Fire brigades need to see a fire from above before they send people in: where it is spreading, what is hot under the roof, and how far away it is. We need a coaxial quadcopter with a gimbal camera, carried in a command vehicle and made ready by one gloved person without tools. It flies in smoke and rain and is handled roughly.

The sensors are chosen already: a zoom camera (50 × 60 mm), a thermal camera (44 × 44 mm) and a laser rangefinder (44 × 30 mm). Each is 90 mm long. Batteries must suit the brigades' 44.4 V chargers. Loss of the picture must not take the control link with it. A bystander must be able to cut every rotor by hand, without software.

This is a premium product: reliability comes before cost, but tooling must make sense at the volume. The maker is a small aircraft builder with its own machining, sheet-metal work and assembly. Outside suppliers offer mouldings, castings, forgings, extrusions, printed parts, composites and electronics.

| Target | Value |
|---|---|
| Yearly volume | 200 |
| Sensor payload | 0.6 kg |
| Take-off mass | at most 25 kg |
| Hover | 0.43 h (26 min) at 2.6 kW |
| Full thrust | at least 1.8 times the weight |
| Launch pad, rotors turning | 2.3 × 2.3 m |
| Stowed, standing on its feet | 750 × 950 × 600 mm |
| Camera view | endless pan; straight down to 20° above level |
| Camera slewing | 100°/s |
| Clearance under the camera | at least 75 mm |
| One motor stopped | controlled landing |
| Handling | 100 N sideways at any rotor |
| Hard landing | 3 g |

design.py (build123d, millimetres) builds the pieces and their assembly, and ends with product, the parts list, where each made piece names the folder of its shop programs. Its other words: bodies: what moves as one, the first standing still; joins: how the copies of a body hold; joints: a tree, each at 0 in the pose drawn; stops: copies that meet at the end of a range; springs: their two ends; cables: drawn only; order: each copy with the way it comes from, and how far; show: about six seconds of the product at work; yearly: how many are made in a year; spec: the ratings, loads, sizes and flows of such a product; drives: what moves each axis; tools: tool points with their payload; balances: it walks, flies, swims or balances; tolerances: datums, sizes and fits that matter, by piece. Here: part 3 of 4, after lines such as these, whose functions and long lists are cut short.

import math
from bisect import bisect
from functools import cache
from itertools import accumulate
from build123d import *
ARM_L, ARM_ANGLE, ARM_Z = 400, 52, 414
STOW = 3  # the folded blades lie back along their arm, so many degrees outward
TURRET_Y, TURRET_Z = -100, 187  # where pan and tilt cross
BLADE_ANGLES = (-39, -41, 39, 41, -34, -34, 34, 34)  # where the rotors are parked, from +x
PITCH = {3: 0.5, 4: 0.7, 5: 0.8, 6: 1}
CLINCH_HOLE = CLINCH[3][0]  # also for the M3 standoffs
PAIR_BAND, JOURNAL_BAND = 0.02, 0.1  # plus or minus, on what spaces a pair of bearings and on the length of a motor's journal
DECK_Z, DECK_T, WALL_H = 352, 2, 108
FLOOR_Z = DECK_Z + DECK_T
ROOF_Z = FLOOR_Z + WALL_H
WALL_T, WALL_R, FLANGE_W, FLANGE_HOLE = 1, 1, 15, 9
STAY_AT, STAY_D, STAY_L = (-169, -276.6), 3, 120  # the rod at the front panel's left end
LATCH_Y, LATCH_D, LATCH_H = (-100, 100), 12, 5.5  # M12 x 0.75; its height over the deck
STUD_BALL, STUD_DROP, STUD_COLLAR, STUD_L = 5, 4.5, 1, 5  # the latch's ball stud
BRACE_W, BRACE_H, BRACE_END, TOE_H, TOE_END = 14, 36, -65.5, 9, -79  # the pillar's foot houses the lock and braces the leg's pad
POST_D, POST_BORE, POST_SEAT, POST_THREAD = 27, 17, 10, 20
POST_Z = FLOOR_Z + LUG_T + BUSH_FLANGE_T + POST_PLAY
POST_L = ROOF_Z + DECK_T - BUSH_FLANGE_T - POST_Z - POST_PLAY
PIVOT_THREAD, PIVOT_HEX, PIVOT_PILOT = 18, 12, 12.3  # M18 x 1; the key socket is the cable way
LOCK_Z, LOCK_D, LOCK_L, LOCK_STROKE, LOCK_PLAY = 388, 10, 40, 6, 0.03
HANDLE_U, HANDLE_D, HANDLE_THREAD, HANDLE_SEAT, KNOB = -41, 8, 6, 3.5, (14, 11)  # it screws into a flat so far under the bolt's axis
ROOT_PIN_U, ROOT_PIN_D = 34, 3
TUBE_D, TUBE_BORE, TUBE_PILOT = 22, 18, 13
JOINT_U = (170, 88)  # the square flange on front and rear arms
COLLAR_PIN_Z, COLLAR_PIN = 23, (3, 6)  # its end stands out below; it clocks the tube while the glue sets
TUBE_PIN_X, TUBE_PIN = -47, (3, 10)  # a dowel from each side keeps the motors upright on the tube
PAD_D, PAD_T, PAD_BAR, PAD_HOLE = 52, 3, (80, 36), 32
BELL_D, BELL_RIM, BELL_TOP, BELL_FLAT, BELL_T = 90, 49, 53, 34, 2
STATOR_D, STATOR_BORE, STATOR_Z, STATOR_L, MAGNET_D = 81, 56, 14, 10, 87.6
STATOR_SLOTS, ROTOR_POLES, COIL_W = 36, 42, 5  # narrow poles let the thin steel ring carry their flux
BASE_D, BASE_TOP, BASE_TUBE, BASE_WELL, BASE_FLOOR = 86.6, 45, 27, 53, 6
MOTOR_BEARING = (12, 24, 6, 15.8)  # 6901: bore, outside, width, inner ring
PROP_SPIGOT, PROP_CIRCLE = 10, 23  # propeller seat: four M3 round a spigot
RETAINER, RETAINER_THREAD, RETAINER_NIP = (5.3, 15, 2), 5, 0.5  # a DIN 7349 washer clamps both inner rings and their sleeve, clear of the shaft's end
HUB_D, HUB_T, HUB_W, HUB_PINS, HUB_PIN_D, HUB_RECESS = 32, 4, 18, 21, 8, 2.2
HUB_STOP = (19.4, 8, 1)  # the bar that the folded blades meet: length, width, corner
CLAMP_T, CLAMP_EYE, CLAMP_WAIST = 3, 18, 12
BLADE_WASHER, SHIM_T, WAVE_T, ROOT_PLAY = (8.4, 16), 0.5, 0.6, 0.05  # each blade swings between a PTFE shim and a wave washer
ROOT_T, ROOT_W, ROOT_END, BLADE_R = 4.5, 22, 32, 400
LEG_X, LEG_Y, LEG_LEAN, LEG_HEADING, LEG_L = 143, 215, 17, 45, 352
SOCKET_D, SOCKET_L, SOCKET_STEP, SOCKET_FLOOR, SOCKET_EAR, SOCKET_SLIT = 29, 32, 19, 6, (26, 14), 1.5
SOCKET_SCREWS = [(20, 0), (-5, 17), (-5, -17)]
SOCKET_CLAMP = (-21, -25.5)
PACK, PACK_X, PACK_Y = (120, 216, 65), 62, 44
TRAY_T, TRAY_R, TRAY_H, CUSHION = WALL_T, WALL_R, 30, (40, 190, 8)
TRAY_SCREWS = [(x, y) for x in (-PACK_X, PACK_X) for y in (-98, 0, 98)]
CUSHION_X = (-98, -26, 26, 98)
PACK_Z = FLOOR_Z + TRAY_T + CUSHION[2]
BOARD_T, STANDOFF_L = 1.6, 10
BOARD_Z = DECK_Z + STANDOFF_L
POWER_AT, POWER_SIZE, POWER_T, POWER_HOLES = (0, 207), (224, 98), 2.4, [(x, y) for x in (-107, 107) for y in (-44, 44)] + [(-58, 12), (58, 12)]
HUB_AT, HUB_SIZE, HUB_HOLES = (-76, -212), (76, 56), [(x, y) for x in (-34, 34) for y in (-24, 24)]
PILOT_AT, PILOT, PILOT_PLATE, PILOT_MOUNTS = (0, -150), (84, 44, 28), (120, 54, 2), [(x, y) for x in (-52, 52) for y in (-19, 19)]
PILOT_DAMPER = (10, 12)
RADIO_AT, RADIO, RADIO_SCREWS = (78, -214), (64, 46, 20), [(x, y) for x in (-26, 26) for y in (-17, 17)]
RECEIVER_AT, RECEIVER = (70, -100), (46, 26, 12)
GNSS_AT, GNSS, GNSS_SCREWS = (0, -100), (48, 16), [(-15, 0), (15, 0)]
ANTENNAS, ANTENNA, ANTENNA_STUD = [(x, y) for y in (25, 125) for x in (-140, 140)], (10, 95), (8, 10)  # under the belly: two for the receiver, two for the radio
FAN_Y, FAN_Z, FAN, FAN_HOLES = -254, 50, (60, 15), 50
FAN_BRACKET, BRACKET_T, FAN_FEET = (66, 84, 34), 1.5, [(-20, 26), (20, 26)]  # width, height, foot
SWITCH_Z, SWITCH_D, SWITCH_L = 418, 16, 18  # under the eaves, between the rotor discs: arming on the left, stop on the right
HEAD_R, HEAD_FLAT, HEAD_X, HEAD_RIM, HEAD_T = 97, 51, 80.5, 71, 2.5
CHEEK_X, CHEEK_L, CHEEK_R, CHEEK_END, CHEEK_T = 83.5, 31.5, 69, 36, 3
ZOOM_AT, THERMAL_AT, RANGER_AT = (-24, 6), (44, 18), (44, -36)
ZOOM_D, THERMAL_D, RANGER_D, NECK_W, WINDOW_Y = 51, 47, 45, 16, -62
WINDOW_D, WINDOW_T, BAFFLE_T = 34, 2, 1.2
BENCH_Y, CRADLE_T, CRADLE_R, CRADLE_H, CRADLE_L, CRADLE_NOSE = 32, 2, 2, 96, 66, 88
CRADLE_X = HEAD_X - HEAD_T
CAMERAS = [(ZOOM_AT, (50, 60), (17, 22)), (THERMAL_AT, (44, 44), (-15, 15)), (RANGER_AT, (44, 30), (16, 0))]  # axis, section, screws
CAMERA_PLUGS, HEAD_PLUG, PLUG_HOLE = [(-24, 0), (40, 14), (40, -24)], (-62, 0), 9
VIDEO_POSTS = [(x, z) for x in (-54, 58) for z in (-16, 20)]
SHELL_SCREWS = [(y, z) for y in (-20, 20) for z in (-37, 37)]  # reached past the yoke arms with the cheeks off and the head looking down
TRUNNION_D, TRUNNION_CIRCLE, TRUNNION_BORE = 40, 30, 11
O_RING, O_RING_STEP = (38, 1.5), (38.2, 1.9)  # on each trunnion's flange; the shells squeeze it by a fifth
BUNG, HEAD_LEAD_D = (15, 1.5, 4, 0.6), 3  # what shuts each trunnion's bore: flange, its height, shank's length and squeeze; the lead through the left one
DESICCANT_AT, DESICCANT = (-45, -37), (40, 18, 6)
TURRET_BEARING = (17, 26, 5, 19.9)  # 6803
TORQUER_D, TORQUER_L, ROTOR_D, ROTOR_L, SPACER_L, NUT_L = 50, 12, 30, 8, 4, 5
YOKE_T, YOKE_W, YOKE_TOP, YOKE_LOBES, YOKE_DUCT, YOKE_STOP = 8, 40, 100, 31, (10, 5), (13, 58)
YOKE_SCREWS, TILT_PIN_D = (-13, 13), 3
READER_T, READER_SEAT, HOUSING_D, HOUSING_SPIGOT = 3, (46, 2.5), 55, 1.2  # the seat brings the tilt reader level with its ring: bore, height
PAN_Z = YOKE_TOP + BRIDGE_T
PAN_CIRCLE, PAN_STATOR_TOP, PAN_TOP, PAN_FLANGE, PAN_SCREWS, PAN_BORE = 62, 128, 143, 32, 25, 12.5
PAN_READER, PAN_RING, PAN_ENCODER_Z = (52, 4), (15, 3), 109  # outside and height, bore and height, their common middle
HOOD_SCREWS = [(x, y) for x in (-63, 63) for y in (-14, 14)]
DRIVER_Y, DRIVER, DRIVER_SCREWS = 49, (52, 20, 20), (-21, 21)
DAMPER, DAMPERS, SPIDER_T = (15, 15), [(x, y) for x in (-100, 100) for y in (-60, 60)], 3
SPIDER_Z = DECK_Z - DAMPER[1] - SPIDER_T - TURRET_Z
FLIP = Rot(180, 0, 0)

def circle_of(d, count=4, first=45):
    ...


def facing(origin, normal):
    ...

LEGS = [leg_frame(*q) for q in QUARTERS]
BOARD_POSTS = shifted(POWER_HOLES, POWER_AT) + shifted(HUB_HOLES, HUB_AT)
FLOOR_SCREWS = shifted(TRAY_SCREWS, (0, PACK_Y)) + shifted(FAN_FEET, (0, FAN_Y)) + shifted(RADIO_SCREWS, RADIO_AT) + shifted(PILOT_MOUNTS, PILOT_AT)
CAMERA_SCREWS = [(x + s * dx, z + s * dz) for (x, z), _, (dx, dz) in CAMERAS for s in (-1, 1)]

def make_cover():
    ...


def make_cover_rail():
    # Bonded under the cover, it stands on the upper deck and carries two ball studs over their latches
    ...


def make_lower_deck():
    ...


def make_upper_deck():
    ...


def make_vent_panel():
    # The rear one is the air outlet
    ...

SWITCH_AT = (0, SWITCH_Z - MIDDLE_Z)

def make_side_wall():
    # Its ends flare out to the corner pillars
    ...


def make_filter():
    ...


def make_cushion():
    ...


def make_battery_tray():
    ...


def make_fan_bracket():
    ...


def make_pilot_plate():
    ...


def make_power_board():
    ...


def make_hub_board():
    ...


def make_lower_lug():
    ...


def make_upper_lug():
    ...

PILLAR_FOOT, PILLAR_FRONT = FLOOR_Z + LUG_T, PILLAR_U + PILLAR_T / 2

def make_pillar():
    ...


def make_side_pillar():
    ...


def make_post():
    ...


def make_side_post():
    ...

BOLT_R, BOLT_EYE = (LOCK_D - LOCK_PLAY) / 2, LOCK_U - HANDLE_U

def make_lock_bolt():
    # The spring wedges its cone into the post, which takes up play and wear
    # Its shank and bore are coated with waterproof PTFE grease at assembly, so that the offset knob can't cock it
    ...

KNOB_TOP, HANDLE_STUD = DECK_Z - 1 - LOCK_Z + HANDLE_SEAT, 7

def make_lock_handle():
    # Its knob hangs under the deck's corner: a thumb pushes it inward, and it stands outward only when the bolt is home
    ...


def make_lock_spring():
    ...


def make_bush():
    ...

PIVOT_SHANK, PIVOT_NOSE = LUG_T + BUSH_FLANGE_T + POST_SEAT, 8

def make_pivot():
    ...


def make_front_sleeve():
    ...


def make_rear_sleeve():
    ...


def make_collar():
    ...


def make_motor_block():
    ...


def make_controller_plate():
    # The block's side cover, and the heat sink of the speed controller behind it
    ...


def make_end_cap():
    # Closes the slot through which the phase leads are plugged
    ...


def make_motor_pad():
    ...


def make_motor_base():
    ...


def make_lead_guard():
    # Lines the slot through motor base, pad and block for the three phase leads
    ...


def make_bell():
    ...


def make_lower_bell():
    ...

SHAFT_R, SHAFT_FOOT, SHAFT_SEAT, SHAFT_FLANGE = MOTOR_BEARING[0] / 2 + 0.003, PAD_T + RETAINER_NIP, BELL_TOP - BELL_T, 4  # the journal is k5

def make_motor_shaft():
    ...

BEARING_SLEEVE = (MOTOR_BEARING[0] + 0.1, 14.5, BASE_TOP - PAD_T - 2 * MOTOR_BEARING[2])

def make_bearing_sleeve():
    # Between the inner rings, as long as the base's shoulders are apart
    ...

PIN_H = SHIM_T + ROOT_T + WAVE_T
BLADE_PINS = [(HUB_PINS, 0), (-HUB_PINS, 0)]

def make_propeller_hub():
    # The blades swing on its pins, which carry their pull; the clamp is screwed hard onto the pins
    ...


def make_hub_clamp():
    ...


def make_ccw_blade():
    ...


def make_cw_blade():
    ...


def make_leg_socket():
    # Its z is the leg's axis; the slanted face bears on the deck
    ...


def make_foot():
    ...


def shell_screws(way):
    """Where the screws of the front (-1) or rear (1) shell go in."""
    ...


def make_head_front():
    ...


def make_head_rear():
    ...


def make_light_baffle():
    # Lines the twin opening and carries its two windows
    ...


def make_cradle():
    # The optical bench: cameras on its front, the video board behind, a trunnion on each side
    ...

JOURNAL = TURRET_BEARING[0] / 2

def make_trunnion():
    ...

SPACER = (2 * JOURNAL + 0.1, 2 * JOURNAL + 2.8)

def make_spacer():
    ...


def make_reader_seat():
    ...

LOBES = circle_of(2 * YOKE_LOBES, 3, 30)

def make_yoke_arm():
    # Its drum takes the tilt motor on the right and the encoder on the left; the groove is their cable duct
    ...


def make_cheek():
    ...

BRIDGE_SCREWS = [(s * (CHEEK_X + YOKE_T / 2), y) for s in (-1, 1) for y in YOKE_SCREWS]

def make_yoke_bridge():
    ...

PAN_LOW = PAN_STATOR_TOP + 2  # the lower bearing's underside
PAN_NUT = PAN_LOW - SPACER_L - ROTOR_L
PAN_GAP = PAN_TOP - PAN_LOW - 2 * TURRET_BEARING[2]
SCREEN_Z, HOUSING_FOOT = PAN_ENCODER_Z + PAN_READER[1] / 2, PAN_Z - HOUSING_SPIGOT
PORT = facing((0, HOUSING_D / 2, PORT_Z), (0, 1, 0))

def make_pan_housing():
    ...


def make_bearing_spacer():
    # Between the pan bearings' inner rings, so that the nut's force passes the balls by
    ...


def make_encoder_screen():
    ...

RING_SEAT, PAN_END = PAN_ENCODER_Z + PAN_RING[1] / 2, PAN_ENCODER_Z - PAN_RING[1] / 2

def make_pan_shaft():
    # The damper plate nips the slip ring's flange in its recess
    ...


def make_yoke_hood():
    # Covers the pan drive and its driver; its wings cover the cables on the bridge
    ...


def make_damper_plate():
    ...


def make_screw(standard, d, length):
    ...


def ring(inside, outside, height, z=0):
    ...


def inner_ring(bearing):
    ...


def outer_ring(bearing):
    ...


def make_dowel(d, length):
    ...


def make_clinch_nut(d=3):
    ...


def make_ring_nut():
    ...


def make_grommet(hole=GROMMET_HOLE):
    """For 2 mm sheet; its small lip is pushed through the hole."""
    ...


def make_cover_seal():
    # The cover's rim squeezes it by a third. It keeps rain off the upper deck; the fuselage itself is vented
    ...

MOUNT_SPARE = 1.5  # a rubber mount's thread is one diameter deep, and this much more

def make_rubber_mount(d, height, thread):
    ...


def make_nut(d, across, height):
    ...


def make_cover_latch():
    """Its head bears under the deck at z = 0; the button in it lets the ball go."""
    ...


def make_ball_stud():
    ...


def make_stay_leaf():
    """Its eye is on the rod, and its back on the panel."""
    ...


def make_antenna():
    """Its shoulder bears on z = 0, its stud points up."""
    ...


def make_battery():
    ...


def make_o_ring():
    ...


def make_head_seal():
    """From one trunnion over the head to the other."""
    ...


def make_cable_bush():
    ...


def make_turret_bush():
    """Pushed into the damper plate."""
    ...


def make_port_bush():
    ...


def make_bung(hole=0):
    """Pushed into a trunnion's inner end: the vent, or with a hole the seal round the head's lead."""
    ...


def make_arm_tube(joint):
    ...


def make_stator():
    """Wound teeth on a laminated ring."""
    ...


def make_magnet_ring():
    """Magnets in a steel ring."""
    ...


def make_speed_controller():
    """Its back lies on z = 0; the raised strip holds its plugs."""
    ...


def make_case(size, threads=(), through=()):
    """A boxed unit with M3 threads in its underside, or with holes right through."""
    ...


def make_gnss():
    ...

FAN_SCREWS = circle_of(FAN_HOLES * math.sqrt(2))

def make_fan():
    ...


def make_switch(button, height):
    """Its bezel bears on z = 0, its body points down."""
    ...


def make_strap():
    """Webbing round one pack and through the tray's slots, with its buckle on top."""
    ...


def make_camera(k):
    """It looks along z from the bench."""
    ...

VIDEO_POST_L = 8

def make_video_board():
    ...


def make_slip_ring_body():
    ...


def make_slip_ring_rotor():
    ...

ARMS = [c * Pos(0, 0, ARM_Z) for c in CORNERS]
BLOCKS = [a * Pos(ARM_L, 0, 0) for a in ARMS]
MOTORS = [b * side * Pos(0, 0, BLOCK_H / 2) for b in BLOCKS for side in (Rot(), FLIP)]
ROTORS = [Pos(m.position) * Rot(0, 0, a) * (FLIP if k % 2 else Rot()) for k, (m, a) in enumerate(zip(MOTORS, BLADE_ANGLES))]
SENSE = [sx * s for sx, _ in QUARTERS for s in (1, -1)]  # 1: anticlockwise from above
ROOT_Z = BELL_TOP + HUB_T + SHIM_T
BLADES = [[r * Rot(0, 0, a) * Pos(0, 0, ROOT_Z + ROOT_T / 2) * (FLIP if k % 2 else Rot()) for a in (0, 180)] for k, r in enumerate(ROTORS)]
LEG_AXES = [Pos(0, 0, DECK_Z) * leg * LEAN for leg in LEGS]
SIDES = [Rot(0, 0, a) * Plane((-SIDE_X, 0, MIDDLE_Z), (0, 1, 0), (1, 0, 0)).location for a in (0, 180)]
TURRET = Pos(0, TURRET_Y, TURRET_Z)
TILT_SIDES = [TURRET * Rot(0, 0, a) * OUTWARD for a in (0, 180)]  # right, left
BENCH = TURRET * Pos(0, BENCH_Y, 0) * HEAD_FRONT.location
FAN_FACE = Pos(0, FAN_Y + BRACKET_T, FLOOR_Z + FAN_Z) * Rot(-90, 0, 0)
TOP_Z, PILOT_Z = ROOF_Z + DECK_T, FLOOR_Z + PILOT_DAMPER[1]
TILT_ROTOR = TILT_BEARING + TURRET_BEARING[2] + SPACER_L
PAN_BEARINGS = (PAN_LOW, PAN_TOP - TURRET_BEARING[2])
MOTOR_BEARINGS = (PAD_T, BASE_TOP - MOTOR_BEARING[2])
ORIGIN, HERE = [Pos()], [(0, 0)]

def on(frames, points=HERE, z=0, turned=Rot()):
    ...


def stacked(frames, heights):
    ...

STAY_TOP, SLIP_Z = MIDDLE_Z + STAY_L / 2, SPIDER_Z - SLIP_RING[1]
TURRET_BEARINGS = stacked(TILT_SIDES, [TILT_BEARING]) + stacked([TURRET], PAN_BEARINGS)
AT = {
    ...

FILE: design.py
    "Motor bearing outer": stacked(MOTORS, MOTOR_BEARINGS),
    "Motor bearing inner": stacked(MOTORS, MOTOR_BEARINGS),
    "Motor shaft": ROTORS,
    "Bearing sleeve": on(ROTORS, z=PAD_T + MOTOR_BEARING[2]),
    "Retainer washer": on(ROTORS, z=PAD_T - RETAINER[2]),
    "Retainer screw": on(ROTORS, z=PAD_T - RETAINER[2], turned=FLIP),
    "Bell": ROTORS[::2],
    "Lower bell": ROTORS[1::2],
    "Magnet ring": on(ROTORS, z=STATOR_Z - 1),
    "Propeller hub": on(ROTORS, z=BELL_TOP),
    "Hub screw": on(ROTORS, circle_of(PROP_CIRCLE), BELL_TOP + HUB_T),
    "CCW blade": [b for pair, sense in zip(BLADES, SENSE) if sense > 0 for b in pair],
    "CW blade": [b for pair, sense in zip(BLADES, SENSE) if sense < 0 for b in pair],
    "Blade shim": on(ROTORS, BLADE_PINS, ROOT_Z - SHIM_T),
    "Wave washer": on(ROTORS, BLADE_PINS, ROOT_Z + ROOT_T),
    "Hub clamp": on(ROTORS, z=BELL_TOP + HUB_T + PIN_H),
    "Blade screw": on(ROTORS, BLADE_PINS, BELL_TOP + HUB_T + PIN_H + CLAMP_T),
    "Leg socket": LEG_AXES,
    "Socket screw": on(LEGS, SOCKET_SCREWS[1:], PILLAR_FOOT),
    "Toe screw": on(LEGS, SOCKET_SCREWS[:1], PILLAR_FOOT + TOE_H),
    "Leg clamp screw": [a * facing((SOCKET_CLAMP[0], SOCKET_EAR[1] / 2, SOCKET_CLAMP[1]), (0, 1, 0)) for a in LEG_AXES],
    "Leg tube": on(LEG_AXES, z=-SOCKET_FLOOR - LEG_L),
    "Foot": on(LEG_AXES, z=-SOCKET_FLOOR - LEG_L),
    "Battery tray": on(ORIGIN, [(0, PACK_Y)], FLOOR_Z),
    "Tray nut": on([Pos(0, PACK_Y)], TRAY_SCREWS, FLOOR_Z + TRAY_T),
    "Cushion": on(ORIGIN, [(x, PACK_Y) for x in CUSHION_X], FLOOR_Z + TRAY_T),
    "Battery": on(ORIGIN, [(-PACK_X, PACK_Y), (PACK_X, PACK_Y)], PACK_Z),
    "Battery strap": on(ORIGIN, [(-PACK_X, PACK_Y), (PACK_X, PACK_Y)], PACK_Z),
    "Floor screw": on(ORIGIN, FLOOR_SCREWS, DECK_Z, FLIP),
    "Standoff": on(ORIGIN, BOARD_POSTS, DECK_Z),
    "Power board": on(ORIGIN, [POWER_AT], BOARD_Z),
    "Hub board": on(ORIGIN, [HUB_AT], BOARD_Z),
    "Board screw": on([Pos(POWER_AT)], POWER_HOLES, BOARD_Z + POWER_T) + on([Pos(HUB_AT)], HUB_HOLES, BOARD_Z + BOARD_T),
    "Pilot mount": on([Pos(PILOT_AT)], PILOT_MOUNTS, FLOOR_Z),
    "Pilot plate": on(ORIGIN, [PILOT_AT], PILOT_Z),
    "Pilot screw": on([Pos(PILOT_AT)], PILOT_MOUNTS, PILOT_Z + PILOT_PLATE[2]),
    "Flight controller": on(ORIGIN, [PILOT_AT], PILOT_Z + PILOT_PLATE[2]),
    "Radio": on(ORIGIN, [RADIO_AT], FLOOR_Z),
    "Receiver": on(ORIGIN, [RECEIVER_AT], FLOOR_Z),
    "Satellite receiver": on(ORIGIN, [GNSS_AT], TOP_Z),
    "Satellite screw": on([Pos(GNSS_AT)], GNSS_SCREWS, ROOF_Z, FLIP),
    "Antenna": on(ORIGIN, ANTENNAS, DECK_Z),
    "Antenna nut": on(ORIGIN, ANTENNAS, FLOOR_Z),
    "Fan bracket": on(ORIGIN, [(0, FAN_Y)], FLOOR_Z),
    "Bracket nut": on([Pos(0, FAN_Y)], FAN_FEET, FLOOR_Z + BRACKET_T) + on([FAN_FACE], FAN_SCREWS, -BRACKET_T, FLIP),
    "Fan": [FAN_FACE],
    "Fan screw": on([FAN_FACE], FAN_SCREWS, FAN[1]),
    "Arming switch": on(SIDES[:1], [SWITCH_AT], turned=FLIP),
    "Stop button": on(SIDES[1:], [SWITCH_AT], turned=FLIP),
    "Switch nut": on(SIDES, [SWITCH_AT], WALL_T),
    "Turret damper": on([TURRET], DAMPERS, SPIDER_Z + SPIDER_T),
    "Damper screw": on([Pos(0, TURRET_Y)], DAMPERS, FLOOR_Z),
    "Turret screw": on([TURRET], DAMPERS, SPIDER_Z, FLIP),
    "Damper plate": on([TURRET], z=SPIDER_Z),
    "Pan shaft": [TURRET],
    "Slip ring body": on([TURRET], z=SLIP_Z),
    "Slip ring rotor": on([TURRET], z=SLIP_Z),
    "Pan shaft screw": on([TURRET], circle_of(PAN_SCREWS), SPIDER_Z + SPIDER_T),
    "Turret bush": on([TURRET], z=SPIDER_Z + SPIDER_T),
    "Pan housing": [TURRET],
    "Housing screw": on([TURRET], circle_of(PAN_CIRCLE), PAN_Z + 3),
    "Port bush": [TURRET * PORT],
    "Turret bearing outer": TURRET_BEARINGS,
    "Turret bearing inner": TURRET_BEARINGS,
    "Spacer": stacked(TILT_SIDES, [TILT_ROTOR - SPACER_L]) + stacked(TILT_SIDES[1:], [TILT_ROTOR + SPACER_L]) + stacked([TURRET], [PAN_LOW - SPACER_L]),
    "Gimbal stator": on(TILT_SIDES[:1], z=CHEEK_X + YOKE_T) + on([TURRET], z=PAN_STATOR_TOP - TORQUER_L),
    "Bearing spacer": on([TURRET], z=PAN_LOW + TURRET_BEARING[2]),
    "Gimbal rotor": on(TILT_SIDES[:1], z=TILT_ROTOR) + on([TURRET], z=PAN_NUT),
    "Reader seat": on(TILT_SIDES[1:], z=CHEEK_X + YOKE_T),
    "Encoder reader": on(TILT_SIDES[1:], z=CHEEK_X + YOKE_T + READER_SEAT[1]),
    "Encoder ring": on(TILT_SIDES[1:], z=TILT_ROTOR),
    "Encoder screen": on([TURRET], z=SCREEN_Z),
    "Pan encoder reader": on([TURRET], z=SCREEN_Z - PAN_READER[1]),
    "Pan encoder ring": on([TURRET], z=PAN_END),
    "Ring nut": on(TILT_SIDES, z=TILT_ROTOR + ROTOR_L) + on([TURRET], z=PAN_NUT, turned=FLIP),
    "Yoke bridge": on([TURRET], z=YOKE_TOP),
    "Bridge screw": on([TURRET], BRIDGE_SCREWS, PAN_Z),
    "Gimbal driver": on([TURRET], [(0, DRIVER_Y)], PAN_Z),
    "Driver screw": on([TURRET], [(x, DRIVER_Y) for x in DRIVER_SCREWS], PAN_Z + DRIVER[2]),
    "Yoke hood": [TURRET],
    "Hood screw": on([TURRET], HOOD_SCREWS, PAN_Z + 3),
    "Yoke arm": on(TILT_SIDES, z=CHEEK_X),
    "Tilt stop pin": on(TILT_SIDES[:1], [YOKE_STOP], CHEEK_X - 2.5),
    "Cheek": on(TILT_SIDES, z=CHEEK_X),
    "Cheek screw": on(TILT_SIDES, LOBES, CHEEK_X + CHEEK_L),
    "Cradle": [TURRET],
    "Cradle nut": on(TILT_SIDES, SHELL_SCREWS + circle_of(TRUNNION_CIRCLE), CRADLE_X - CRADLE_T, FLIP),
    "Cradle grommet": on([BENCH], [HEAD_PLUG], -CRADLE_T),
    "Trunnion": on(TILT_SIDES, z=CRADLE_X),
    "Trunnion screw": on(TILT_SIDES, circle_of(TRUNNION_CIRCLE), HEAD_X),
    "Trunnion seal": on(TILT_SIDES, z=CRADLE_X + O_RING_STEP[1] / 2),
    "Head vent": on(TILT_SIDES[:1], z=CRADLE_X - CRADLE_T, turned=FLIP),
    "Trunnion grommet": on(TILT_SIDES[1:], z=CRADLE_X - CRADLE_T, turned=FLIP),
    "Zoom camera": on([BENCH], [ZOOM_AT]),
    "Thermal camera": on([BENCH], [THERMAL_AT]),
    "Rangefinder": on([BENCH], [RANGER_AT]),
    "Camera screw": on([BENCH], CAMERA_SCREWS, -CRADLE_T, FLIP),
    "Video standoff": on([BENCH], VIDEO_POSTS, 0, FLIP),
    "Video board": on([BENCH], z=-VIDEO_POST_L, turned=FLIP),
    "Video screw": on([BENCH], VIDEO_POSTS, -VIDEO_POST_L - BOARD_T, FLIP),
    "Head front": [TURRET],
    "Head rear": [TURRET],
    "Head seal": [TURRET, TURRET * Rot(0, 180, 0)],
    "Desiccant": on([BENCH], [DESICCANT_AT], -CRADLE_T, FLIP),
    "Shell screw": [TURRET * screw for way in (-1, 1) for screw in shell_screws(way)],
    "Light baffle": [TURRET],
    "Zoom window": on([BENCH], [ZOOM_AT], BENCH_Y - WINDOW_Y - WINDOW_T),
    "Thermal window": on([BENCH], [THERMAL_AT], BENCH_Y - WINDOW_Y - WINDOW_T),
    "Rangefinder window": on([BENCH], [RANGER_AT], BENCH_Y - WINDOW_Y - WINDOW_T),
}

CAP_HEAD, BUTTON, FLAT_HEAD = "ISO4762", "ISO7380", "ISO10642"
# All have a nylon locking patch. The steel ones are of class 10.9, the stainless ones A2-70
SCREWS = {
    "Wall screw": (BUTTON, 3, 6), "Pillar foot screw": (BUTTON, 4, 16), "Pillar head screw": (FLAT_HEAD, 4, 16), "Lug screw": (FLAT_HEAD, 4, 12), "Toe screw": (BUTTON, 4, 25),
    "Collar screw": (FLAT_HEAD, 3, 6), "Jaw screw": (CAP_HEAD, 3, 25), "Plate screw": (FLAT_HEAD, 3, 8), "Cap screw": (CAP_HEAD, 4, 10), "Motor screw": (CAP_HEAD, 4, 12),
    "Hub screw": (FLAT_HEAD, 3, 10), "Blade screw": (CAP_HEAD, 4, 10), "Socket screw": (BUTTON, 4, 16), "Leg clamp screw": (CAP_HEAD, 4, 14), "Floor screw": (BUTTON, 3, 6),
    "Board screw": (BUTTON, 3, 6), "Pilot screw": (BUTTON, 3, 6), "Satellite screw": (BUTTON, 3, 6), "Fan screw": (CAP_HEAD, 3, 20), "Damper screw": (BUTTON, 4, 6), "Turret screw": (BUTTON, 4, 8),
    "Pan shaft screw": (BUTTON, 3, 6), "Housing screw": (CAP_HEAD, 3, 8), "Bridge screw": (BUTTON, 4, 14), "Driver screw": (CAP_HEAD, 3, 25), "Hood screw": (CAP_HEAD, 3, 8),
    "Cheek screw": (FLAT_HEAD, 3, 10), "Trunnion screw": (BUTTON, 3, 6), "Camera screw": (BUTTON, 3, 6), "Video screw": (BUTTON, 3, 6), "Shell screw": (BUTTON, 3, 6),
    "Retainer screw": (BUTTON, RETAINER_THREAD, 8),
}


def copies(name, piece=None):
    piece = piece or make_screw(*SCREWS[name])
    return [place * piece for place in AT[name]]


if __name__ == "__main__":
    assembly = Compound(children=[
        *copies("Lower deck", make_lower_deck()),  # Lower deck
        *copies("Upper deck", make_upper_deck()),  # Upper deck
        *copies("Cover", make_cover()),  # Cover
        *copies("Cover rail", make_cover_rail()),  # Cover rail
        *copies("Cover insert", ring(4, 5, 6, -6)),  # Cover insert
        *copies("Ball stud", make_ball_stud()),  # Ball stud
        *copies("Cover latch", make_cover_latch()),  # Cover latch
        *copies("Latch nut", make_nut(LATCH_D, 14, 2)),  # Latch nut
        *copies("Cover seal", make_cover_seal()),  # Cover seal
        *copies("Vent panel", make_vent_panel()),  # Vent panel
        *copies("Filter", make_filter()),  # Filter
        *copies("Side wall", make_side_wall()),  # Side wall
        *copies("Panel nut", make_clinch_nut()),  # Panel nut
        *copies("Wall nut", make_clinch_nut()),  # Wall nut
        *copies("Wall screw"),  # Wall screw
        *copies("Stay rod", ring(0, STAY_D, STAY_L, -STAY_L)),  # Stay rod
        *copies("Stay nut", make_nut(STAY_D, 5.5, 2.4)),  # Stay nut
        *copies("Stay leaf", make_stay_leaf()),  # Stay leaf
        *copies("Grommet", make_grommet()),  # Grommet
        *copies("Lower lug", make_lower_lug()),  # Lower lug
        *copies("Upper lug", make_upper_lug()),  # Upper lug
        *copies("Bush", make_bush()),  # Bush
        *copies("Pillar", make_pillar()),  # Pillar
        *copies("Side pillar", make_side_pillar()),  # Side pillar
        *copies("Pillar foot screw"),  # Pillar foot screw
        *copies("Pillar head screw"),  # Pillar head screw
        *copies("Lug screw"),  # Lug screw
        *copies("Lug nut", make_clinch_nut(4)),  # Lug nut
        *copies("Lock bolt", make_lock_bolt()),  # Lock bolt
        *copies("Lock spring", make_lock_spring()),  # Lock spring
        *copies("Lock handle", make_lock_handle()),  # Lock handle
        *copies("Post", make_post()),  # Post
        *copies("Side post", make_side_post()),  # Side post
        *copies("Pivot", make_pivot()),  # Pivot
        *copies("Cable bush", make_cable_bush()),  # Cable bush
        *copies("Front sleeve", make_front_sleeve()),  # Front sleeve
        *copies("Rear sleeve", make_rear_sleeve()),  # Rear sleeve
        *copies("Root pin", make_dowel(ROOT_PIN_D, 5)),  # Root pin
        *copies("Collar", make_collar()),  # Collar
        *copies("Collar screw"),  # Collar screw
        *copies("Collar pin", make_dowel(*COLLAR_PIN)),  # Collar pin
        *copies("Front tube", make_arm_tube(JOINT_U[0])),  # Front tube
        *copies("Rear tube", make_arm_tube(JOINT_U[1])),  # Rear tube
        *copies("Motor block", make_motor_block()),  # Motor block
        *copies("Jaw screw"),  # Jaw screw
        *copies("Tube pin", make_dowel(*TUBE_PIN)),  # Tube pin
        *copies("Controller plate", make_controller_plate()),  # Controller plate
        *copies("Speed controller", make_speed_controller()),  # Speed controller
        *copies("Plate screw"),  # Plate screw
        *copies("End cap", make_end_cap()),  # End cap
        *copies("Cap screw"),  # Cap screw
        *copies("Motor pad", make_motor_pad()),  # Motor pad
        *copies("Motor base", make_motor_base()),  # Motor base
        *copies("Motor screw"),  # Motor screw
        *copies("Lead guard", make_lead_guard()),  # Lead guard
        *copies("Stator", make_stator()),  # Stator
        *copies("Motor bearing outer", outer_ring(MOTOR_BEARING)),  # Motor bearing outer
        *copies("Motor bearing inner", inner_ring(MOTOR_BEARING)),  # Motor bearing inner
        *copies("Motor shaft", make_motor_shaft()),  # Motor shaft
        *copies("Bearing sleeve", make_bearing_sleeve()),  # Bearing sleeve
        *copies("Retainer washer", ring(*RETAINER)),  # Retainer washer
        *copies("Retainer screw"),  # Retainer screw
        *copies("Bell", make_bell()),  # Bell
        *copies("Lower bell", make_lower_bell()),  # Lower bell
        *copies("Magnet ring", make_magnet_ring()),  # Magnet ring

        *copies("Propeller hub", make_propeller_hub()),  # Propeller hub
        *copies("Hub screw"),  # Hub screw
        *copies("CCW blade", make_ccw_blade()),  # CCW blade
        *copies("CW blade", make_cw_blade()),  # CW blade
        *copies("Blade shim", ring(*BLADE_WASHER, SHIM_T)),  # Blade shim
        *copies("Wave washer", ring(*BLADE_WASHER, WAVE_T)),  # Wave washer
        *copies("Hub clamp", make_hub_clamp()),  # Hub clamp
        *copies("Blade screw"),  # Blade screw
        *copies("Leg socket", make_leg_socket()),  # Leg socket
        *copies("Socket screw"),  # Socket screw
        *copies("Toe screw"),  # Toe screw
        *copies("Leg clamp screw"),  # Leg clamp screw
        *copies("Leg tube", ring(TUBE_BORE, TUBE_D, LEG_L)),  # Leg tube
        *copies("Foot", make_foot()),  # Foot
        *copies("Battery tray", make_battery_tray()),  # Battery tray
        *copies("Tray nut", make_clinch_nut()),  # Tray nut
        *copies("Cushion", make_cushion()),  # Cushion
        *copies("Battery", make_battery()),  # Battery
        *copies("Battery strap", make_strap()),  # Battery strap
        *copies("Floor screw"),  # Floor screw
        *copies("Standoff", ring(3, CLINCH_HOLE, STANDOFF_L)),  # Standoff
        *copies("Power board", make_power_board()),  # Power board
        *copies("Hub board", make_hub_board()),  # Hub board
        *copies("Board screw"),  # Board screw
        *copies("Pilot mount", make_rubber_mount(*PILOT_DAMPER, 3)),  # Pilot mount
        *copies("Pilot plate", make_pilot_plate()),  # Pilot plate
        *copies("Pilot screw"),  # Pilot screw
        *copies("Flight controller", make_case(PILOT)),  # Flight controller
        *copies("Radio", make_case(RADIO, tuple(RADIO_SCREWS))),  # Radio
        *copies("Receiver", make_case(RECEIVER)),  # Receiver
        *copies("Satellite receiver", make_gnss()),  # Satellite receiver
        *copies("Satellite screw"),  # Satellite screw
        *copies("Antenna", make_antenna()),  # Antenna
        *copies("Antenna nut", make_nut(ANTENNA_STUD[0], 13, 4)),  # Antenna nut
        *copies("Fan bracket", make_fan_bracket()),  # Fan bracket
        *copies("Bracket nut", make_clinch_nut()),  # Bracket nut
        *copies("Fan", make_fan()),  # Fan
        *copies("Fan screw"),  # Fan screw
        *copies("Arming switch", make_switch(12, 4)),  # Arming switch
        *copies("Stop button", make_switch(24, 18)),  # Stop button
        *copies("Switch nut", make_nut(SWITCH_D, 19, 3)),  # Switch nut
        *copies("Turret damper", make_rubber_mount(*DAMPER, 4)),  # Turret damper
        *copies("Damper screw"),  # Damper screw
        *copies("Turret screw"),  # Turret screw
        *copies("Damper plate", make_damper_plate()),  # Damper plate
        *copies("Pan shaft", make_pan_shaft()),  # Pan shaft
        *copies("Slip ring body", make_slip_ring_body()),  # Slip ring body
        *copies("Slip ring rotor", make_slip_ring_rotor()),  # Slip ring rotor
        *copies("Pan shaft screw"),  # Pan shaft screw
        *copies("Turret bush", make_turret_bush()),  # Turret bush
        *copies("Pan housing", make_pan_housing()),  # Pan housing
        *copies("Housing screw"),  # Housing screw
        *copies("Port bush", make_port_bush()),  # Port bush
        *copies("Turret bearing outer", outer_ring(TURRET_BEARING)),  # Turret bearing outer
        *copies("Turret bearing inner", inner_ring(TURRET_BEARING)),  # Turret bearing inner
        *copies("Spacer", make_spacer()),  # Spacer
        *copies("Bearing spacer", make_bearing_spacer()),  # Bearing spacer
        *copies("Gimbal stator", ring(ROTOR_D + 1, TORQUER_D, TORQUER_L)),  # Gimbal stator
        *copies("Gimbal rotor", ring(2 * JOURNAL + 0.05, ROTOR_D, ROTOR_L)),  # Gimbal rotor
        *copies("Reader seat", make_reader_seat()),  # Reader seat
        *copies("Encoder reader", ring(ROTOR_D + 1, TORQUER_D, READER_T)),  # Encoder reader
        *copies("Encoder ring", ring(2 * JOURNAL + 0.05, ROTOR_D, SPACER_L)),  # Encoder ring
        *copies("Encoder screen", make_encoder_screen()),  # Encoder screen
        *copies("Pan encoder reader", ring(ROTOR_D + 1, *PAN_READER)),  # Pan encoder reader
        *copies("Pan encoder ring", ring(PAN_RING[0], ROTOR_D, PAN_RING[1])),  # Pan encoder ring
        *copies("Ring nut", make_ring_nut()),  # Ring nut
        *copies("Yoke bridge", make_yoke_bridge()),  # Yoke bridge
        *copies("Bridge screw"),  # Bridge screw
        *copies("Gimbal driver", make_case(DRIVER, through=tuple((x, 0) for x in DRIVER_SCREWS))),  # Gimbal driver
        *copies("Driver screw"),  # Driver screw
        *copies("Yoke hood", make_yoke_hood()),  # Yoke hood
        *copies("Hood screw"),  # Hood screw
        *copies("Yoke arm", make_yoke_arm()),  # Yoke arm
        *copies("Tilt stop pin", make_dowel(TILT_PIN_D, 10)),  # Tilt stop pin
        *copies("Cheek", make_cheek()),  # Cheek
        *copies("Cheek screw"),  # Cheek screw
        *copies("Cradle", make_cradle()),  # Cradle
        *copies("Cradle nut", make_clinch_nut()),  # Cradle nut
        *copies("Cradle grommet", make_grommet(PLUG_HOLE)),  # Cradle grommet
        *copies("Trunnion", make_trunnion()),  # Trunnion
        *copies("Trunnion screw"),  # Trunnion screw
        *copies("Trunnion seal", make_o_ring()),  # Trunnion seal
        *copies("Head vent", make_bung()),  # Head vent
        *copies("Trunnion grommet", make_bung(HEAD_LEAD_D - 0.2)),  # Trunnion grommet
        *copies("Zoom camera", make_camera(0)),  # Zoom camera
        *copies("Thermal camera", make_camera(1)),  # Thermal camera
        *copies("Rangefinder", make_camera(2)),  # Rangefinder
        *copies("Camera screw"),  # Camera screw
        *copies("Video standoff", ring(3, CLINCH_HOLE, VIDEO_POST_L)),  # Video standoff
        *copies("Video board", make_video_board()),  # Video board
        *copies("Video screw"),  # Video screw
        *copies("Head front", make_head_front()),  # Head front
        *copies("Head rear", make_head_rear()),  # Head rear
        *copies("Head seal", make_head_seal()),  # Head seal
        *copies("Desiccant", make_case(DESICCANT)),  # Desiccant
        *copies("Shell screw"),  # Shell screw
        *copies("Light baffle", make_light_baffle()),  # Light baffle
        *copies("Zoom window", ring(0, WINDOW_D, WINDOW_T)),  # Zoom window
        *copies("Thermal window", ring(0, WINDOW_D, WINDOW_T)),  # Thermal window
        *copies("Rangefinder window", ring(0, WINDOW_D, WINDOW_T)),  # Rangefinder window
    ])


# The product


def share(name, k=0, of=1):
    """The names of the k-th of so many equal shares of a piece's copies."""
    n = len(AT[name]) // of
    return [f"{name}-{k * n + i + 1}" for i in range(n)]


def every(*names):
    return [copy for name in names for copy in share(name)]


def of_arm(k, *names):
    return [copy for name in names for copy in share(name, k, 4)]


def of_rotor(k, *names):
    return [copy for name in names for copy in share(name, k, 8)]


def place_of(copy):
    name, _, number = copy.rpartition("-")
    return AT[name][int(number) - 1]


def spot(frame, *point):
    return [round(v, 3) for v in (frame * Pos(*point)).position]


def way(frame, *direction):
    return [round(v, 6) + 0.0 for v in (frame * Pos(*direction)).position - frame.position]


def arm_part(k, name):
    return f"{'Rear' if k > 1 else 'Front'} {name}-{k % 2 + 1}"


def corner_part(k, name):
    return f"{f'Side {name}' if k % 2 else name.capitalize()}-{k // 2 + 1}"


def blades_of(k):
    return share("CCW blade" if SENSE[k] > 0 else "CW blade", k // 2, 4)


ARM_NAMES = ["front left", "front right", "rear right", "rear left"]
ROTOR_NAMES = [f"{arm} {level} rotor" for arm in ARM_NAMES for level in ("upper", "lower")]
BLADE_NAMES = [[rotor.replace("rotor", f"blade {n}") for n in (1, 2)] for rotor in ROTOR_NAMES]


def made(name, material, finish, **more):
    return {name: {"folder": name.lower().replace(" ", "_"), "material": material, "finish": finish, **more}}


def bought(names, what, finish=None, grams=None, **more):
    return {name: {"bought": what, **({"finish": finish} if finish else {}), **({"grams": grams} if grams else {}), **more} for name in names.split(", ")}


def thread(male, d, pitch, start, end, x=0, y=0):
    return {"male": male, "d": d, "pitch": pitch, "from": [x, y, start], "to": [x, y, end]}


def tapped(points):
    return [thread(False, 3, PITCH[3], 0, 6, x, y) for x, y in points]


def mount_threads(size, d):
    return [thread(False, d, PITCH[d], 0, d + MOUNT_SPARE), thread(False, d, PITCH[d], size[1], size[1] - d - MOUNT_SPARE)]


def camera_threads(k):
    dx, dz = CAMERAS[k][2]
    return tapped([(dx, dz), (-dx, -dz)])


AL6061, AL7075, AL5052, STAINLESS = "aluminium 6061-T6", "aluminium 7075-T6", "aluminium 5052-H32", "stainless steel 303"
BRIGHT, BLACK, GREY, PANEL_GREY, TURRET_GREY = "aluminium", "#26272a anodised", "#8e8f91 anodised", "#a2a3a5 anodised", "#5c5d5f"
CARBON = dict(finish="#2c2d2f plastic", material="carbon fibre")
SCREW_FINISH = {"Pillar": "zinc steel", **dict.fromkeys(("Plate", "Cap", "Hub", "Blade", "Leg", "Cheek"), "blackened steel")}
BLADE = "cored carbon-epoxy folding propeller blade for an 800 mm rotor, with a bonded 8 mm steel bush, sold in balanced pairs"
SLIP = "capsule slip ring 12.4 mm with flange, 12 ways of 2 A"
PAN_ENCODER = "off-axis magnetic ring encoder for a 15 shaft, 18 bit, 5 V"
ROTOR_MOTOR = f"frameless outrunner motor 8110 with waterproof-coated windings, {STATOR_SLOTS} slots, {ROTOR_POLES} poles, 100 rpm/V, 44.4 V 1000 W"
TORQUER = "frameless torque motor 50 x 8, 44.4 V 15 W, 0.3 N m, 0.8 N m peak"
TUBE = "roll-wrapped carbon tube 22 x 18, ground and clear-coated, cut to length"
POST_THREADS = [thread(False, PIVOT_THREAD, 1, z + s * POST_SEAT, z + s * POST_THREAD) for z, s in ((POST_Z - ARM_Z, 1), (POST_Z - ARM_Z + POST_L, -1))]

PIECES = {
    **made("Lower deck", AL6061, PANEL_GREY), **made("Upper deck", AL6061, PANEL_GREY), **made("Vent panel", AL5052, PANEL_GREY), **made("Side wall", AL5052, PANEL_GREY),
    **made("Cover", "ASA", "white plastic"), **made("Cover rail", "PA12", "white plastic"),
    **made("Filter", "foam", "black foam"), **made("Cushion", "foam", "black foam"),
    **made("Battery tray", AL5052, BRIGHT), **made("Fan bracket", AL5052, BRIGHT), **made("Pilot plate", AL6061, BRIGHT),
    **made("Power board", "FR4", "green plastic"), **made("Hub board", "FR4", "green plastic"),  # coated against water once soldered, with their sockets masked
    **made("Lower lug", AL7075, BRIGHT), **made("Upper lug", AL7075, BRIGHT), **made("Pillar", AL7075, BLACK), **made("Side pillar", AL7075, BLACK), **made("Bush", "phosphor bronze", "bronze"),
    **made("Post", AL7075, BRIGHT, threads=POST_THREADS), **made("Side post", AL7075, BRIGHT, threads=POST_THREADS),
    **made("Lock bolt", "stainless steel 420", "stainless steel", threads=[{"male": False, "d": HANDLE_THREAD, "pitch": 1, "from": [HANDLE_SEAT, 0, BOLT_EYE], "to": [-BOLT_R, 0, BOLT_EYE]}]),
    **made("Lock handle", AL7075, BLACK, threads=[thread(True, HANDLE_THREAD, 1, HANDLE_STUD, 2)]), **made("Lock spring", "stainless steel 304", "stainless steel"),
    **made("Pivot", AL7075, BRIGHT, threads=[thread(True, PIVOT_THREAD, 1, PIVOT_SHANK + PIVOT_NOSE, PIVOT_SHANK + 2)]),
    **made("Front sleeve", AL7075, BRIGHT), **made("Rear sleeve", AL7075, BRIGHT), **made("Collar", AL7075, BRIGHT),
    **made("Motor block", AL6061, BLACK), **made("Controller plate", AL6061, BLACK), **made("End cap", AL6061, BLACK), **made("Motor pad", AL5052, BLACK),
    **made("Motor base", AL6061, GREY), **made("Lead guard", "rubber EPDM", "black rubber"), **made("Bell", AL6061, GREY), **made("Lower bell", AL6061, GREY),
    **made("Motor shaft", STAINLESS, "stainless steel"), **made("Bearing sleeve", AL6061, BRIGHT), **made("Propeller hub", AL7075, BLACK), **made("Hub clamp", AL7075, BLACK),
    **made("Leg socket", AL6061, BLACK), **made("Foot", "rubber EPDM", "#2c2d2f rubber"),
    **made("Damper plate", AL7075, BLACK), **made("Pan shaft", STAINLESS, "stainless steel"), **made("Pan housing", AL6061, BLACK), **made("Spacer", AL6061, BRIGHT),
    **made("Yoke bridge", AL6061, BLACK), **made("Yoke arm", AL6061, BLACK), **made("Yoke hood", "PA12", f"{TURRET_GREY} paint"), **made("Cheek", "PC-ABS", f"{TURRET_GREY} plastic"),
    **made("Cradle", AL5052, BRIGHT), **made("Trunnion", AL7075, BRIGHT), **made("Head front", "PC-ABS", f"{TURRET_GREY} plastic"), **made("Head rear", "PC-ABS", f"{TURRET_GREY} plastic"),
    **made("Light baffle", "PA12", "#101011 paint"), **made("Bearing spacer", AL6061, BRIGHT), **made("Reader seat", AL5052, BRIGHT), **made("Encoder screen", "galvanised steel DX51D", "zinc steel"),
    **{name: {"bought": f"{standard} M{d}x{length}", "finish": SCREW_FINISH.get(name.split()[0], "stainless steel")} for name, (standard, d, length) in SCREWS.items()},
    **bought("Panel nut, Wall nut, Tray nut, Bracket nut, Cradle nut", "CLINCH M3"), **bought("Lug nut", "CLINCH M4"),
    **bought("Stay rod", f"ROD M{STAY_D}x{STAY_L}", "stainless steel"), **bought("Stay nut", f"ISO4032 M{STAY_D}", "stainless steel"),
    **bought("Stay leaf", "aluminium hinge leaf 34 x 30 x 1 for a 3 mm pin", PANEL_GREY, 4, material=AL5052),
    **bought("Standoff", f"STANDOFF M3x{STANDOFF_L}"), **bought("Video standoff", f"STANDOFF M3x{VIDEO_POST_L}"), **bought("Cover insert", "INSERT M4x6"),
    **bought("Tube pin", "ISO2338 {}x{}".format(*TUBE_PIN)), **bought("Root pin", f"ISO2338 {ROOT_PIN_D}x5"), **bought("Tilt stop pin", f"ISO2338 {TILT_PIN_D}x10"), **bought("Collar pin", "ISO2338 {}x{}".format(*COLLAR_PIN)),
    **bought("Motor bearing outer, Motor bearing inner", "BEARING 6901"), **bought("Turret bearing outer, Turret bearing inner", "BEARING 6803"),  # the motors' 6901 are sealed on both sides (2RS)
    **bought("Wave washer", "wave spring washer 8.4 x 16 x 0.25, free height 1.1, 50 N as fitted", "blackened steel", 0.3, material="spring steel"),
    **bought("Blade shim", "PTFE shim washer 8.4 x 16 x 0.5", "black plastic", 0.2, material="PTFE"),
    **bought("CCW blade", f"{BLADE}, anticlockwise", "#38393b plastic", 46, material="carbon fibre"), **bought("CW blade", f"{BLADE}, clockwise", "#38393b plastic", 46, material="carbon fibre"),
    **bought("Retainer washer", "heavy washer DIN 7349, 5.3 x 15 x 2", "stainless steel", 2.4, material="stainless steel 304"),
    **bought("Ring nut", "bearing lock nut KM3, M17 x 1", "steel", 13, threads=[thread(False, 2 * JOURNAL, 1, 0, NUT_L)]),
    **bought("Cover seal", "self-adhesive EPDM foam tape 5 x 3, cut to length", "black foam", 5, material="foam"),
    **bought("Grommet", "rubber grommet for a 24 hole", "black rubber", 1.5, material="rubber EPDM"),
    **bought("Turret bush", "flanged rubber cable bush for a 12.5 hole", "black rubber", 0.8, material="rubber EPDM"),
    **bought("Port bush", "flanged rubber cable bush for a 4 hole", "black rubber", 0.1, material="rubber EPDM"),
    **bought("Cradle grommet", "rubber grommet for a 9 hole", "black rubber", 0.3, material="rubber EPDM"),
    **bought("Trunnion grommet", "slit rubber sealing grommet for an 11 hole and a 3 mm lead", "black rubber", 0.7, material="rubber EPDM"),
    **bought("Head vent", "push-in vent plug with ePTFE membrane for an 11 hole", "black rubber", 0.7, material="TPE"),
    **bought("Cover latch", "push-button ball-lock latch M12 x 0.75", "black plastic", 4, threads=[thread(True, LATCH_D, 0.75, 0, DECK_T + LATCH_H)]),
    **bought("Latch nut", "panel nut M12 x 0.75", "stainless steel", 1, threads=[thread(False, LATCH_D, 0.75, 0, 2)]),
    **bought("Ball stud", "ball stud 5 mm, M4", "stainless steel", 1.5, threads=[thread(True, 4, PITCH[4], 0, STUD_L)]),
    **bought("Trunnion seal", "ORING {}x{}".format(*O_RING)), **bought("Desiccant", "self-adhesive desiccant pad 40 x 18 x 6", "white plastic", 4),
    **bought("Head seal", "self-adhesive EPDM sponge strip 1.5 mm, cut to length", "black foam", 0.2, material="foam"),
    **bought("Cable bush", "flanged plastic bush 12 x 14 x 7", "white plastic", 0.7, material="acetal (POM)"),
    **bought("Front tube", f"{TUBE} and drilled at both ends in one jig", grams=43, **CARBON),
    **bought("Rear tube", f"{TUBE} and drilled at both ends in one jig", grams=59, **CARBON),
    **bought("Leg tube", TUBE, grams=68, **CARBON),
    **bought("Stator", ROTOR_MOTOR, "copper", 165), **bought("Magnet ring", ROTOR_MOTOR, "steel", 60),
    **bought("Speed controller", "potted sensorless speed controller (ESC) 12S 60 A", "black plastic", 38),
    **bought("Battery", "hard-case semi-solid lithium-ion battery pack 44.4 V 15 Ah 10C with handle, fuse, protection board, thermistor and QS8-S lead", "#28427a plastic", 3200),
    **bought("Battery strap", "battery strap 25 mm with cam buckle", "black fabric", 22, material="fabric"),
    **bought("Pilot mount", "anti-vibration mount 10 x 12, M3 both ends", "black rubber", 3, threads=mount_threads(PILOT_DAMPER, 3)),
    **bought("Turret damper", "anti-vibration mount 15 x 15, M4 both ends", "black rubber", 7, threads=mount_threads(DAMPER, 4)),
    **bought("Flight controller", "flight controller with three inertial units and two supply inputs, 5 V 3 W", "#d9701a plastic", 75),
    **bought("Radio", "video and telemetry radio module 5.8 GHz, 12 V 6 W", "aluminium", 85, threads=tapped(RADIO_SCREWS)),
    **bought("Receiver", "remote control receiver module 2.4 GHz with two antenna sockets, 5 V 0.5 W", "black plastic", 15),
    **bought("Satellite receiver", "GNSS receiver module with compass, 5 V 0.5 W", "black plastic", 35, threads=tapped(GNSS_SCREWS)),
    **bought("Antenna", "stud-mount dual-band dipole antenna 2.4 and 5.8 GHz, M8 x 1", "black plastic", 11, threads=[thread(True, ANTENNA_STUD[0], 1, 0, ANTENNA_STUD[1])]), **bought("Antenna nut", "ISO4035 M8x1"),
    **bought("Fan", "fan 60 x 15, 12 V 2 W", "black plastic", 35),
    **bought("Arming switch", "sealed momentary push-button switch 16 mm, 5 V 0.1 A", "black plastic", 9, threads=[thread(True, SWITCH_D, 1, 0, -10)]),
    **bought("Stop button", "sealed latching stop button 16 mm, twist to release, two break contacts, 60 V 0.5 A", "red plastic", 16, threads=[thread(True, SWITCH_D, 1, 0, -10)]),
    **bought("Switch nut", "panel nut M16 x 1", "stainless steel", 2.5, threads=[thread(False, SWITCH_D, 1, 0, 3)]),
    **bought("Slip ring body", SLIP, "black plastic", 9), **bought("Slip ring rotor", SLIP, "brass", 2),
    **bought("Pan encoder reader", PAN_ENCODER, "green plastic", 8), **bought("Pan encoder ring", PAN_ENCODER, "steel", 9),
    **bought("Gimbal stator", TORQUER, "copper", 62), **bought("Gimbal rotor", TORQUER, "steel", 26),  # the turret's windings and encoder boards are coated against water too
    **bought("Encoder reader", "off-axis magnetic ring encoder, 18 bit, 5 V", "green plastic", 7), **bought("Encoder ring", "off-axis magnetic ring encoder, 18 bit, 5 V", "steel", 10),
    **bought("Gimbal driver", "two-axis brushless gimbal driver module, 44.4 V 3 A, with a 12 V camera supply", "black plastic", 30),
    **bought("Zoom camera", "30x zoom block camera module, 12 V 4 W", "#1b2140 plastic", 265, threads=camera_threads(0)),
    **bought("Thermal camera", "thermal camera module 640 x 512 with 35 mm lens, 5 V 1.5 W", "black plastic", 150, threads=camera_threads(1)),
    **bought("Rangefinder", "laser rangefinder module 3 km, 5 V 2 W", "black plastic", 105, threads=camera_threads(2)),
    **bought("Video board", "video processor module with inertial sensor and Ethernet, 12 V 5 W", "green plastic", 95),
    **bought("Zoom window", "coated optical window 34 x 2", "#33447f glass", 5, material="glass"),
    **bought("Thermal window", "germanium window 34 x 2", "#18181a glass", 10, material="glass"),
    **bought("Rangefinder window", "infrared filter window 34 x 2", "#18181a glass", 5, material="glass"),
}


def held_faces(band, r, *levels):
    return {"general": "ISO 2768-mK", "features": [{"at": [r, 0, z], "place": band} for z in levels]}


# Each bearing pair's sleeve is as long as its housing's shoulders are apart, so that the force which clamps the inner rings passes the balls by
TOLERANCES = {
    "Motor base": held_faces(PAIR_BAND, MOTOR_BEARING[1] / 2 - 0.6, PAD_T + MOTOR_BEARING[2], MOTOR_BEARINGS[1]),
    "Bearing sleeve": held_faces(PAIR_BAND, sum(BEARING_SLEEVE[:2]) / 4, BEARING_SLEEVE[2]),
    "Pan housing": held_faces(PAIR_BAND, TURRET_BEARING[1] / 2 - 0.6, PAN_LOW + TURRET_BEARING[2], PAN_BEARINGS[1]),
    "Bearing spacer": held_faces(PAIR_BAND, sum(SPACER) / 4, PAN_GAP),
    "Motor shaft": {"general": "ISO 2768-mK", "features": [{"at": end, "place": JOURNAL_BAND / 2} for end in ([SHAFT_R + 1, 0, BASE_TOP], [SHAFT_R - 1, 0, SHAFT_FOOT])]},
}

BODIES = {"frame": ["Lower deck-1"]}
for k, arm in enumerate(ARM_NAMES):
    BODIES[f"{arm} lock"] = of_arm(k, "Lock bolt", "Lock handle")
    BODIES[f"{arm} arm"] = [arm_part(k, "sleeve"), arm_part(k, "tube"), corner_part(k, "post"),
                            *of_arm(k, "Pivot", "Cable bush", "Root pin", "Collar", "Collar screw", "Collar pin", "Motor block", "Jaw screw", "Tube pin", "Controller plate", "Speed controller", "Plate screw",
                                    "End cap", "Cap screw", "Motor pad", "Motor base", "Motor screw", "Lead guard", "Stator", "Motor bearing outer")]
BELLS = [f"{bell}-{k + 1}" for k in range(4) for bell in ("Bell", "Lower bell")]
for k, rotor in enumerate(ROTOR_NAMES):
    BODIES[rotor] = [BELLS[k], *of_rotor(k, "Motor shaft", "Motor bearing inner", "Bearing sleeve", "Retainer washer", "Retainer screw", "Magnet ring", "Propeller hub", "Hub screw", "Blade shim", "Wave washer",
                                         "Hub clamp", "Blade screw")]
    BODIES.update({name: [blade] for name, blade in zip(BLADE_NAMES[k], blades_of(k))})
BODIES["yoke"] = every("Yoke bridge", "Bridge screw", "Pan housing", "Housing screw", "Port bush", "Slip ring rotor", "Turret bearing outer", "Gimbal stator", "Reader seat", "Encoder reader", "Encoder screen",
                       "Pan encoder reader", "Gimbal driver", "Driver screw", "Yoke hood", "Hood screw", "Yoke arm", "Tilt stop pin", "Cheek", "Cheek screw")
BODIES["head"] = [*every("Cradle", "Cradle nut", "Cradle grommet", "Trunnion", "Trunnion screw", "Trunnion seal", "Zoom camera", "Thermal camera", "Rangefinder", "Camera screw", "Video standoff", "Video board",
                         "Video screw", "Desiccant", "Head front", "Head rear", "Head seal", "Head vent", "Trunnion grommet", "Shell screw", "Light baffle", "Zoom window", "Thermal window", "Rangefinder window", "Encoder ring"),
                  *every("Turret bearing inner")[:2], *every("Spacer")[:3], *every("Ring nut")[:2], "Gimbal rotor-1"]


def joined(how, some, others):
    """Joins copies to others, an equal number to each."""
    some, others = (every(*x.split(", ")) if isinstance(x, str) else x for x in (some, others))
    return [[copy, others[k * len(others) // len(some)], how] for k, copy in enumerate(some)]


SLEEVES, TUBES, POSTS = "Front sleeve, Rear sleeve", "Front tube, Rear tube", [corner_part(k, "post") for k in range(4)]
JOINS = [
    *joined("press", "Panel nut", "Vent panel"), *joined("press", "Wall nut", "Side wall"), *joined("press", "Tray nut", "Battery tray"), *joined("press", "Bracket nut", "Fan bracket"),
    *joined("press", "Cradle nut, Video standoff", "Cradle"), *joined("press", "Standoff", "Lower deck"), *joined("press", "Cover insert", ["Cover rail-2", "Cover rail-1"]),
    *joined("glue", "Cover rail", "Cover"), *joined("glue", "Cover seal", "Upper deck"), *joined("glue", "Filter", "Vent panel"), *joined("glue", "Cushion", "Battery tray"),
    *joined("glue", "Flight controller", "Pilot plate"), *joined("glue", "Receiver", "Lower deck"), *joined("tie", "Battery strap", "Battery"), *joined("tie", "Battery strap", "Battery tray"),
    *joined("snap", "Ball stud", "Cover latch"), *joined("press", "Lug nut", "Upper deck"), *joined("glue", "Stay leaf", ["Vent panel-1"]), *joined("press", "Collar pin", "Collar"),
    *joined("press", "Bush", "Lower lug, Upper lug"), *joined("press", "Cable bush", POSTS), *joined("press", "Root pin", POSTS), *joined("glue", SLEEVES, POSTS),
    *joined("glue", TUBES, "Collar"), *joined("clamp", TUBES, "Motor block"), *joined("press", "Tube pin", "Motor block"), *joined("glue", "Speed controller", "Controller plate"),
    *joined("press", "Motor bearing outer", "Motor base"), *joined("press", "Motor bearing inner", "Motor shaft"), *joined("glue", "Stator", "Motor base"), *joined("glue", "Magnet ring", BELLS),
    *joined("press", "Lead guard", "Motor base"), *joined("press", "Turret bush", "Damper plate"), *joined("press", "Port bush", "Pan housing"),
    *joined("clamp", "Leg tube", "Leg socket"), *joined("press", "Foot", "Leg tube"),
    *joined("press", "Turret bearing outer", ["Yoke arm-1", "Yoke arm-2", "Pan housing-1", "Pan housing-1"]), *joined("press", "Tilt stop pin", ["Yoke arm-1"]),
    *joined("glue", "Gimbal stator", ["Yoke arm-1", "Pan housing-1"]), *joined("glue", "Gimbal rotor", ["Trunnion-1", "Pan shaft-1"]),
    *joined("glue", "Encoder reader, Pan encoder reader", ["Yoke arm-2", "Pan housing-1"]), *joined("glue", "Encoder ring, Pan encoder ring", ["Trunnion-2", "Pan shaft-1"]),
    *joined("glue", "Head seal", "Head rear"), *joined("glue", "Desiccant", "Cradle"), *joined("press", "Head vent, Trunnion grommet", "Trunnion"),
    *joined("glue", "Light baffle, Zoom window", "Head front"), *joined("glue", "Thermal window, Rangefinder window", "Light baffle"),
]


def parked(k, turns=0):
    """The joint values that lay both propellers of an arm across it."""
    run = BLOCKS[k].position - ARMS[k].position
    across = math.degrees(math.atan2(run.Y, run.X)) + 90 + STOW
    return {ROTOR_NAMES[n]: 360 * turns + round((across - BLADE_ANGLES[n]) * SENSE[n]) % 360 for n in (2 * k, 2 * k + 1)}


def blades_back(k):
    return {blade: angle for n in (2 * k, 2 * k + 1) for blade, angle in zip(BLADE_NAMES[n], (90, -90))}


def ready_to_fold(k):
    return {**parked(k), **blades_back(k), f"{ARM_NAMES[k]} lock": LOCK_STROKE}


def blade_swing():
    """The angle at which the side of a blade's root meets the corner of the hub's bar."""
    length, width, r = HUB_STOP
    x, y = HUB_PINS - length / 2 + r, width / 2 - r
    return round(180 - math.degrees(math.asin((ROOT_W / 2 + r) / math.hypot(x, y)) + math.atan2(y, x)), 1)


X, Y, Z, DOWNWARD = (1, 0, 0), (0, 1, 0), (0, 0, 1), (0, 0, -1)
JOINT_LIST, STOPS, DRIVES, SPRINGS, BLADE_ENDS = [], [], [], [], [-blade_swing(), blade_swing()]
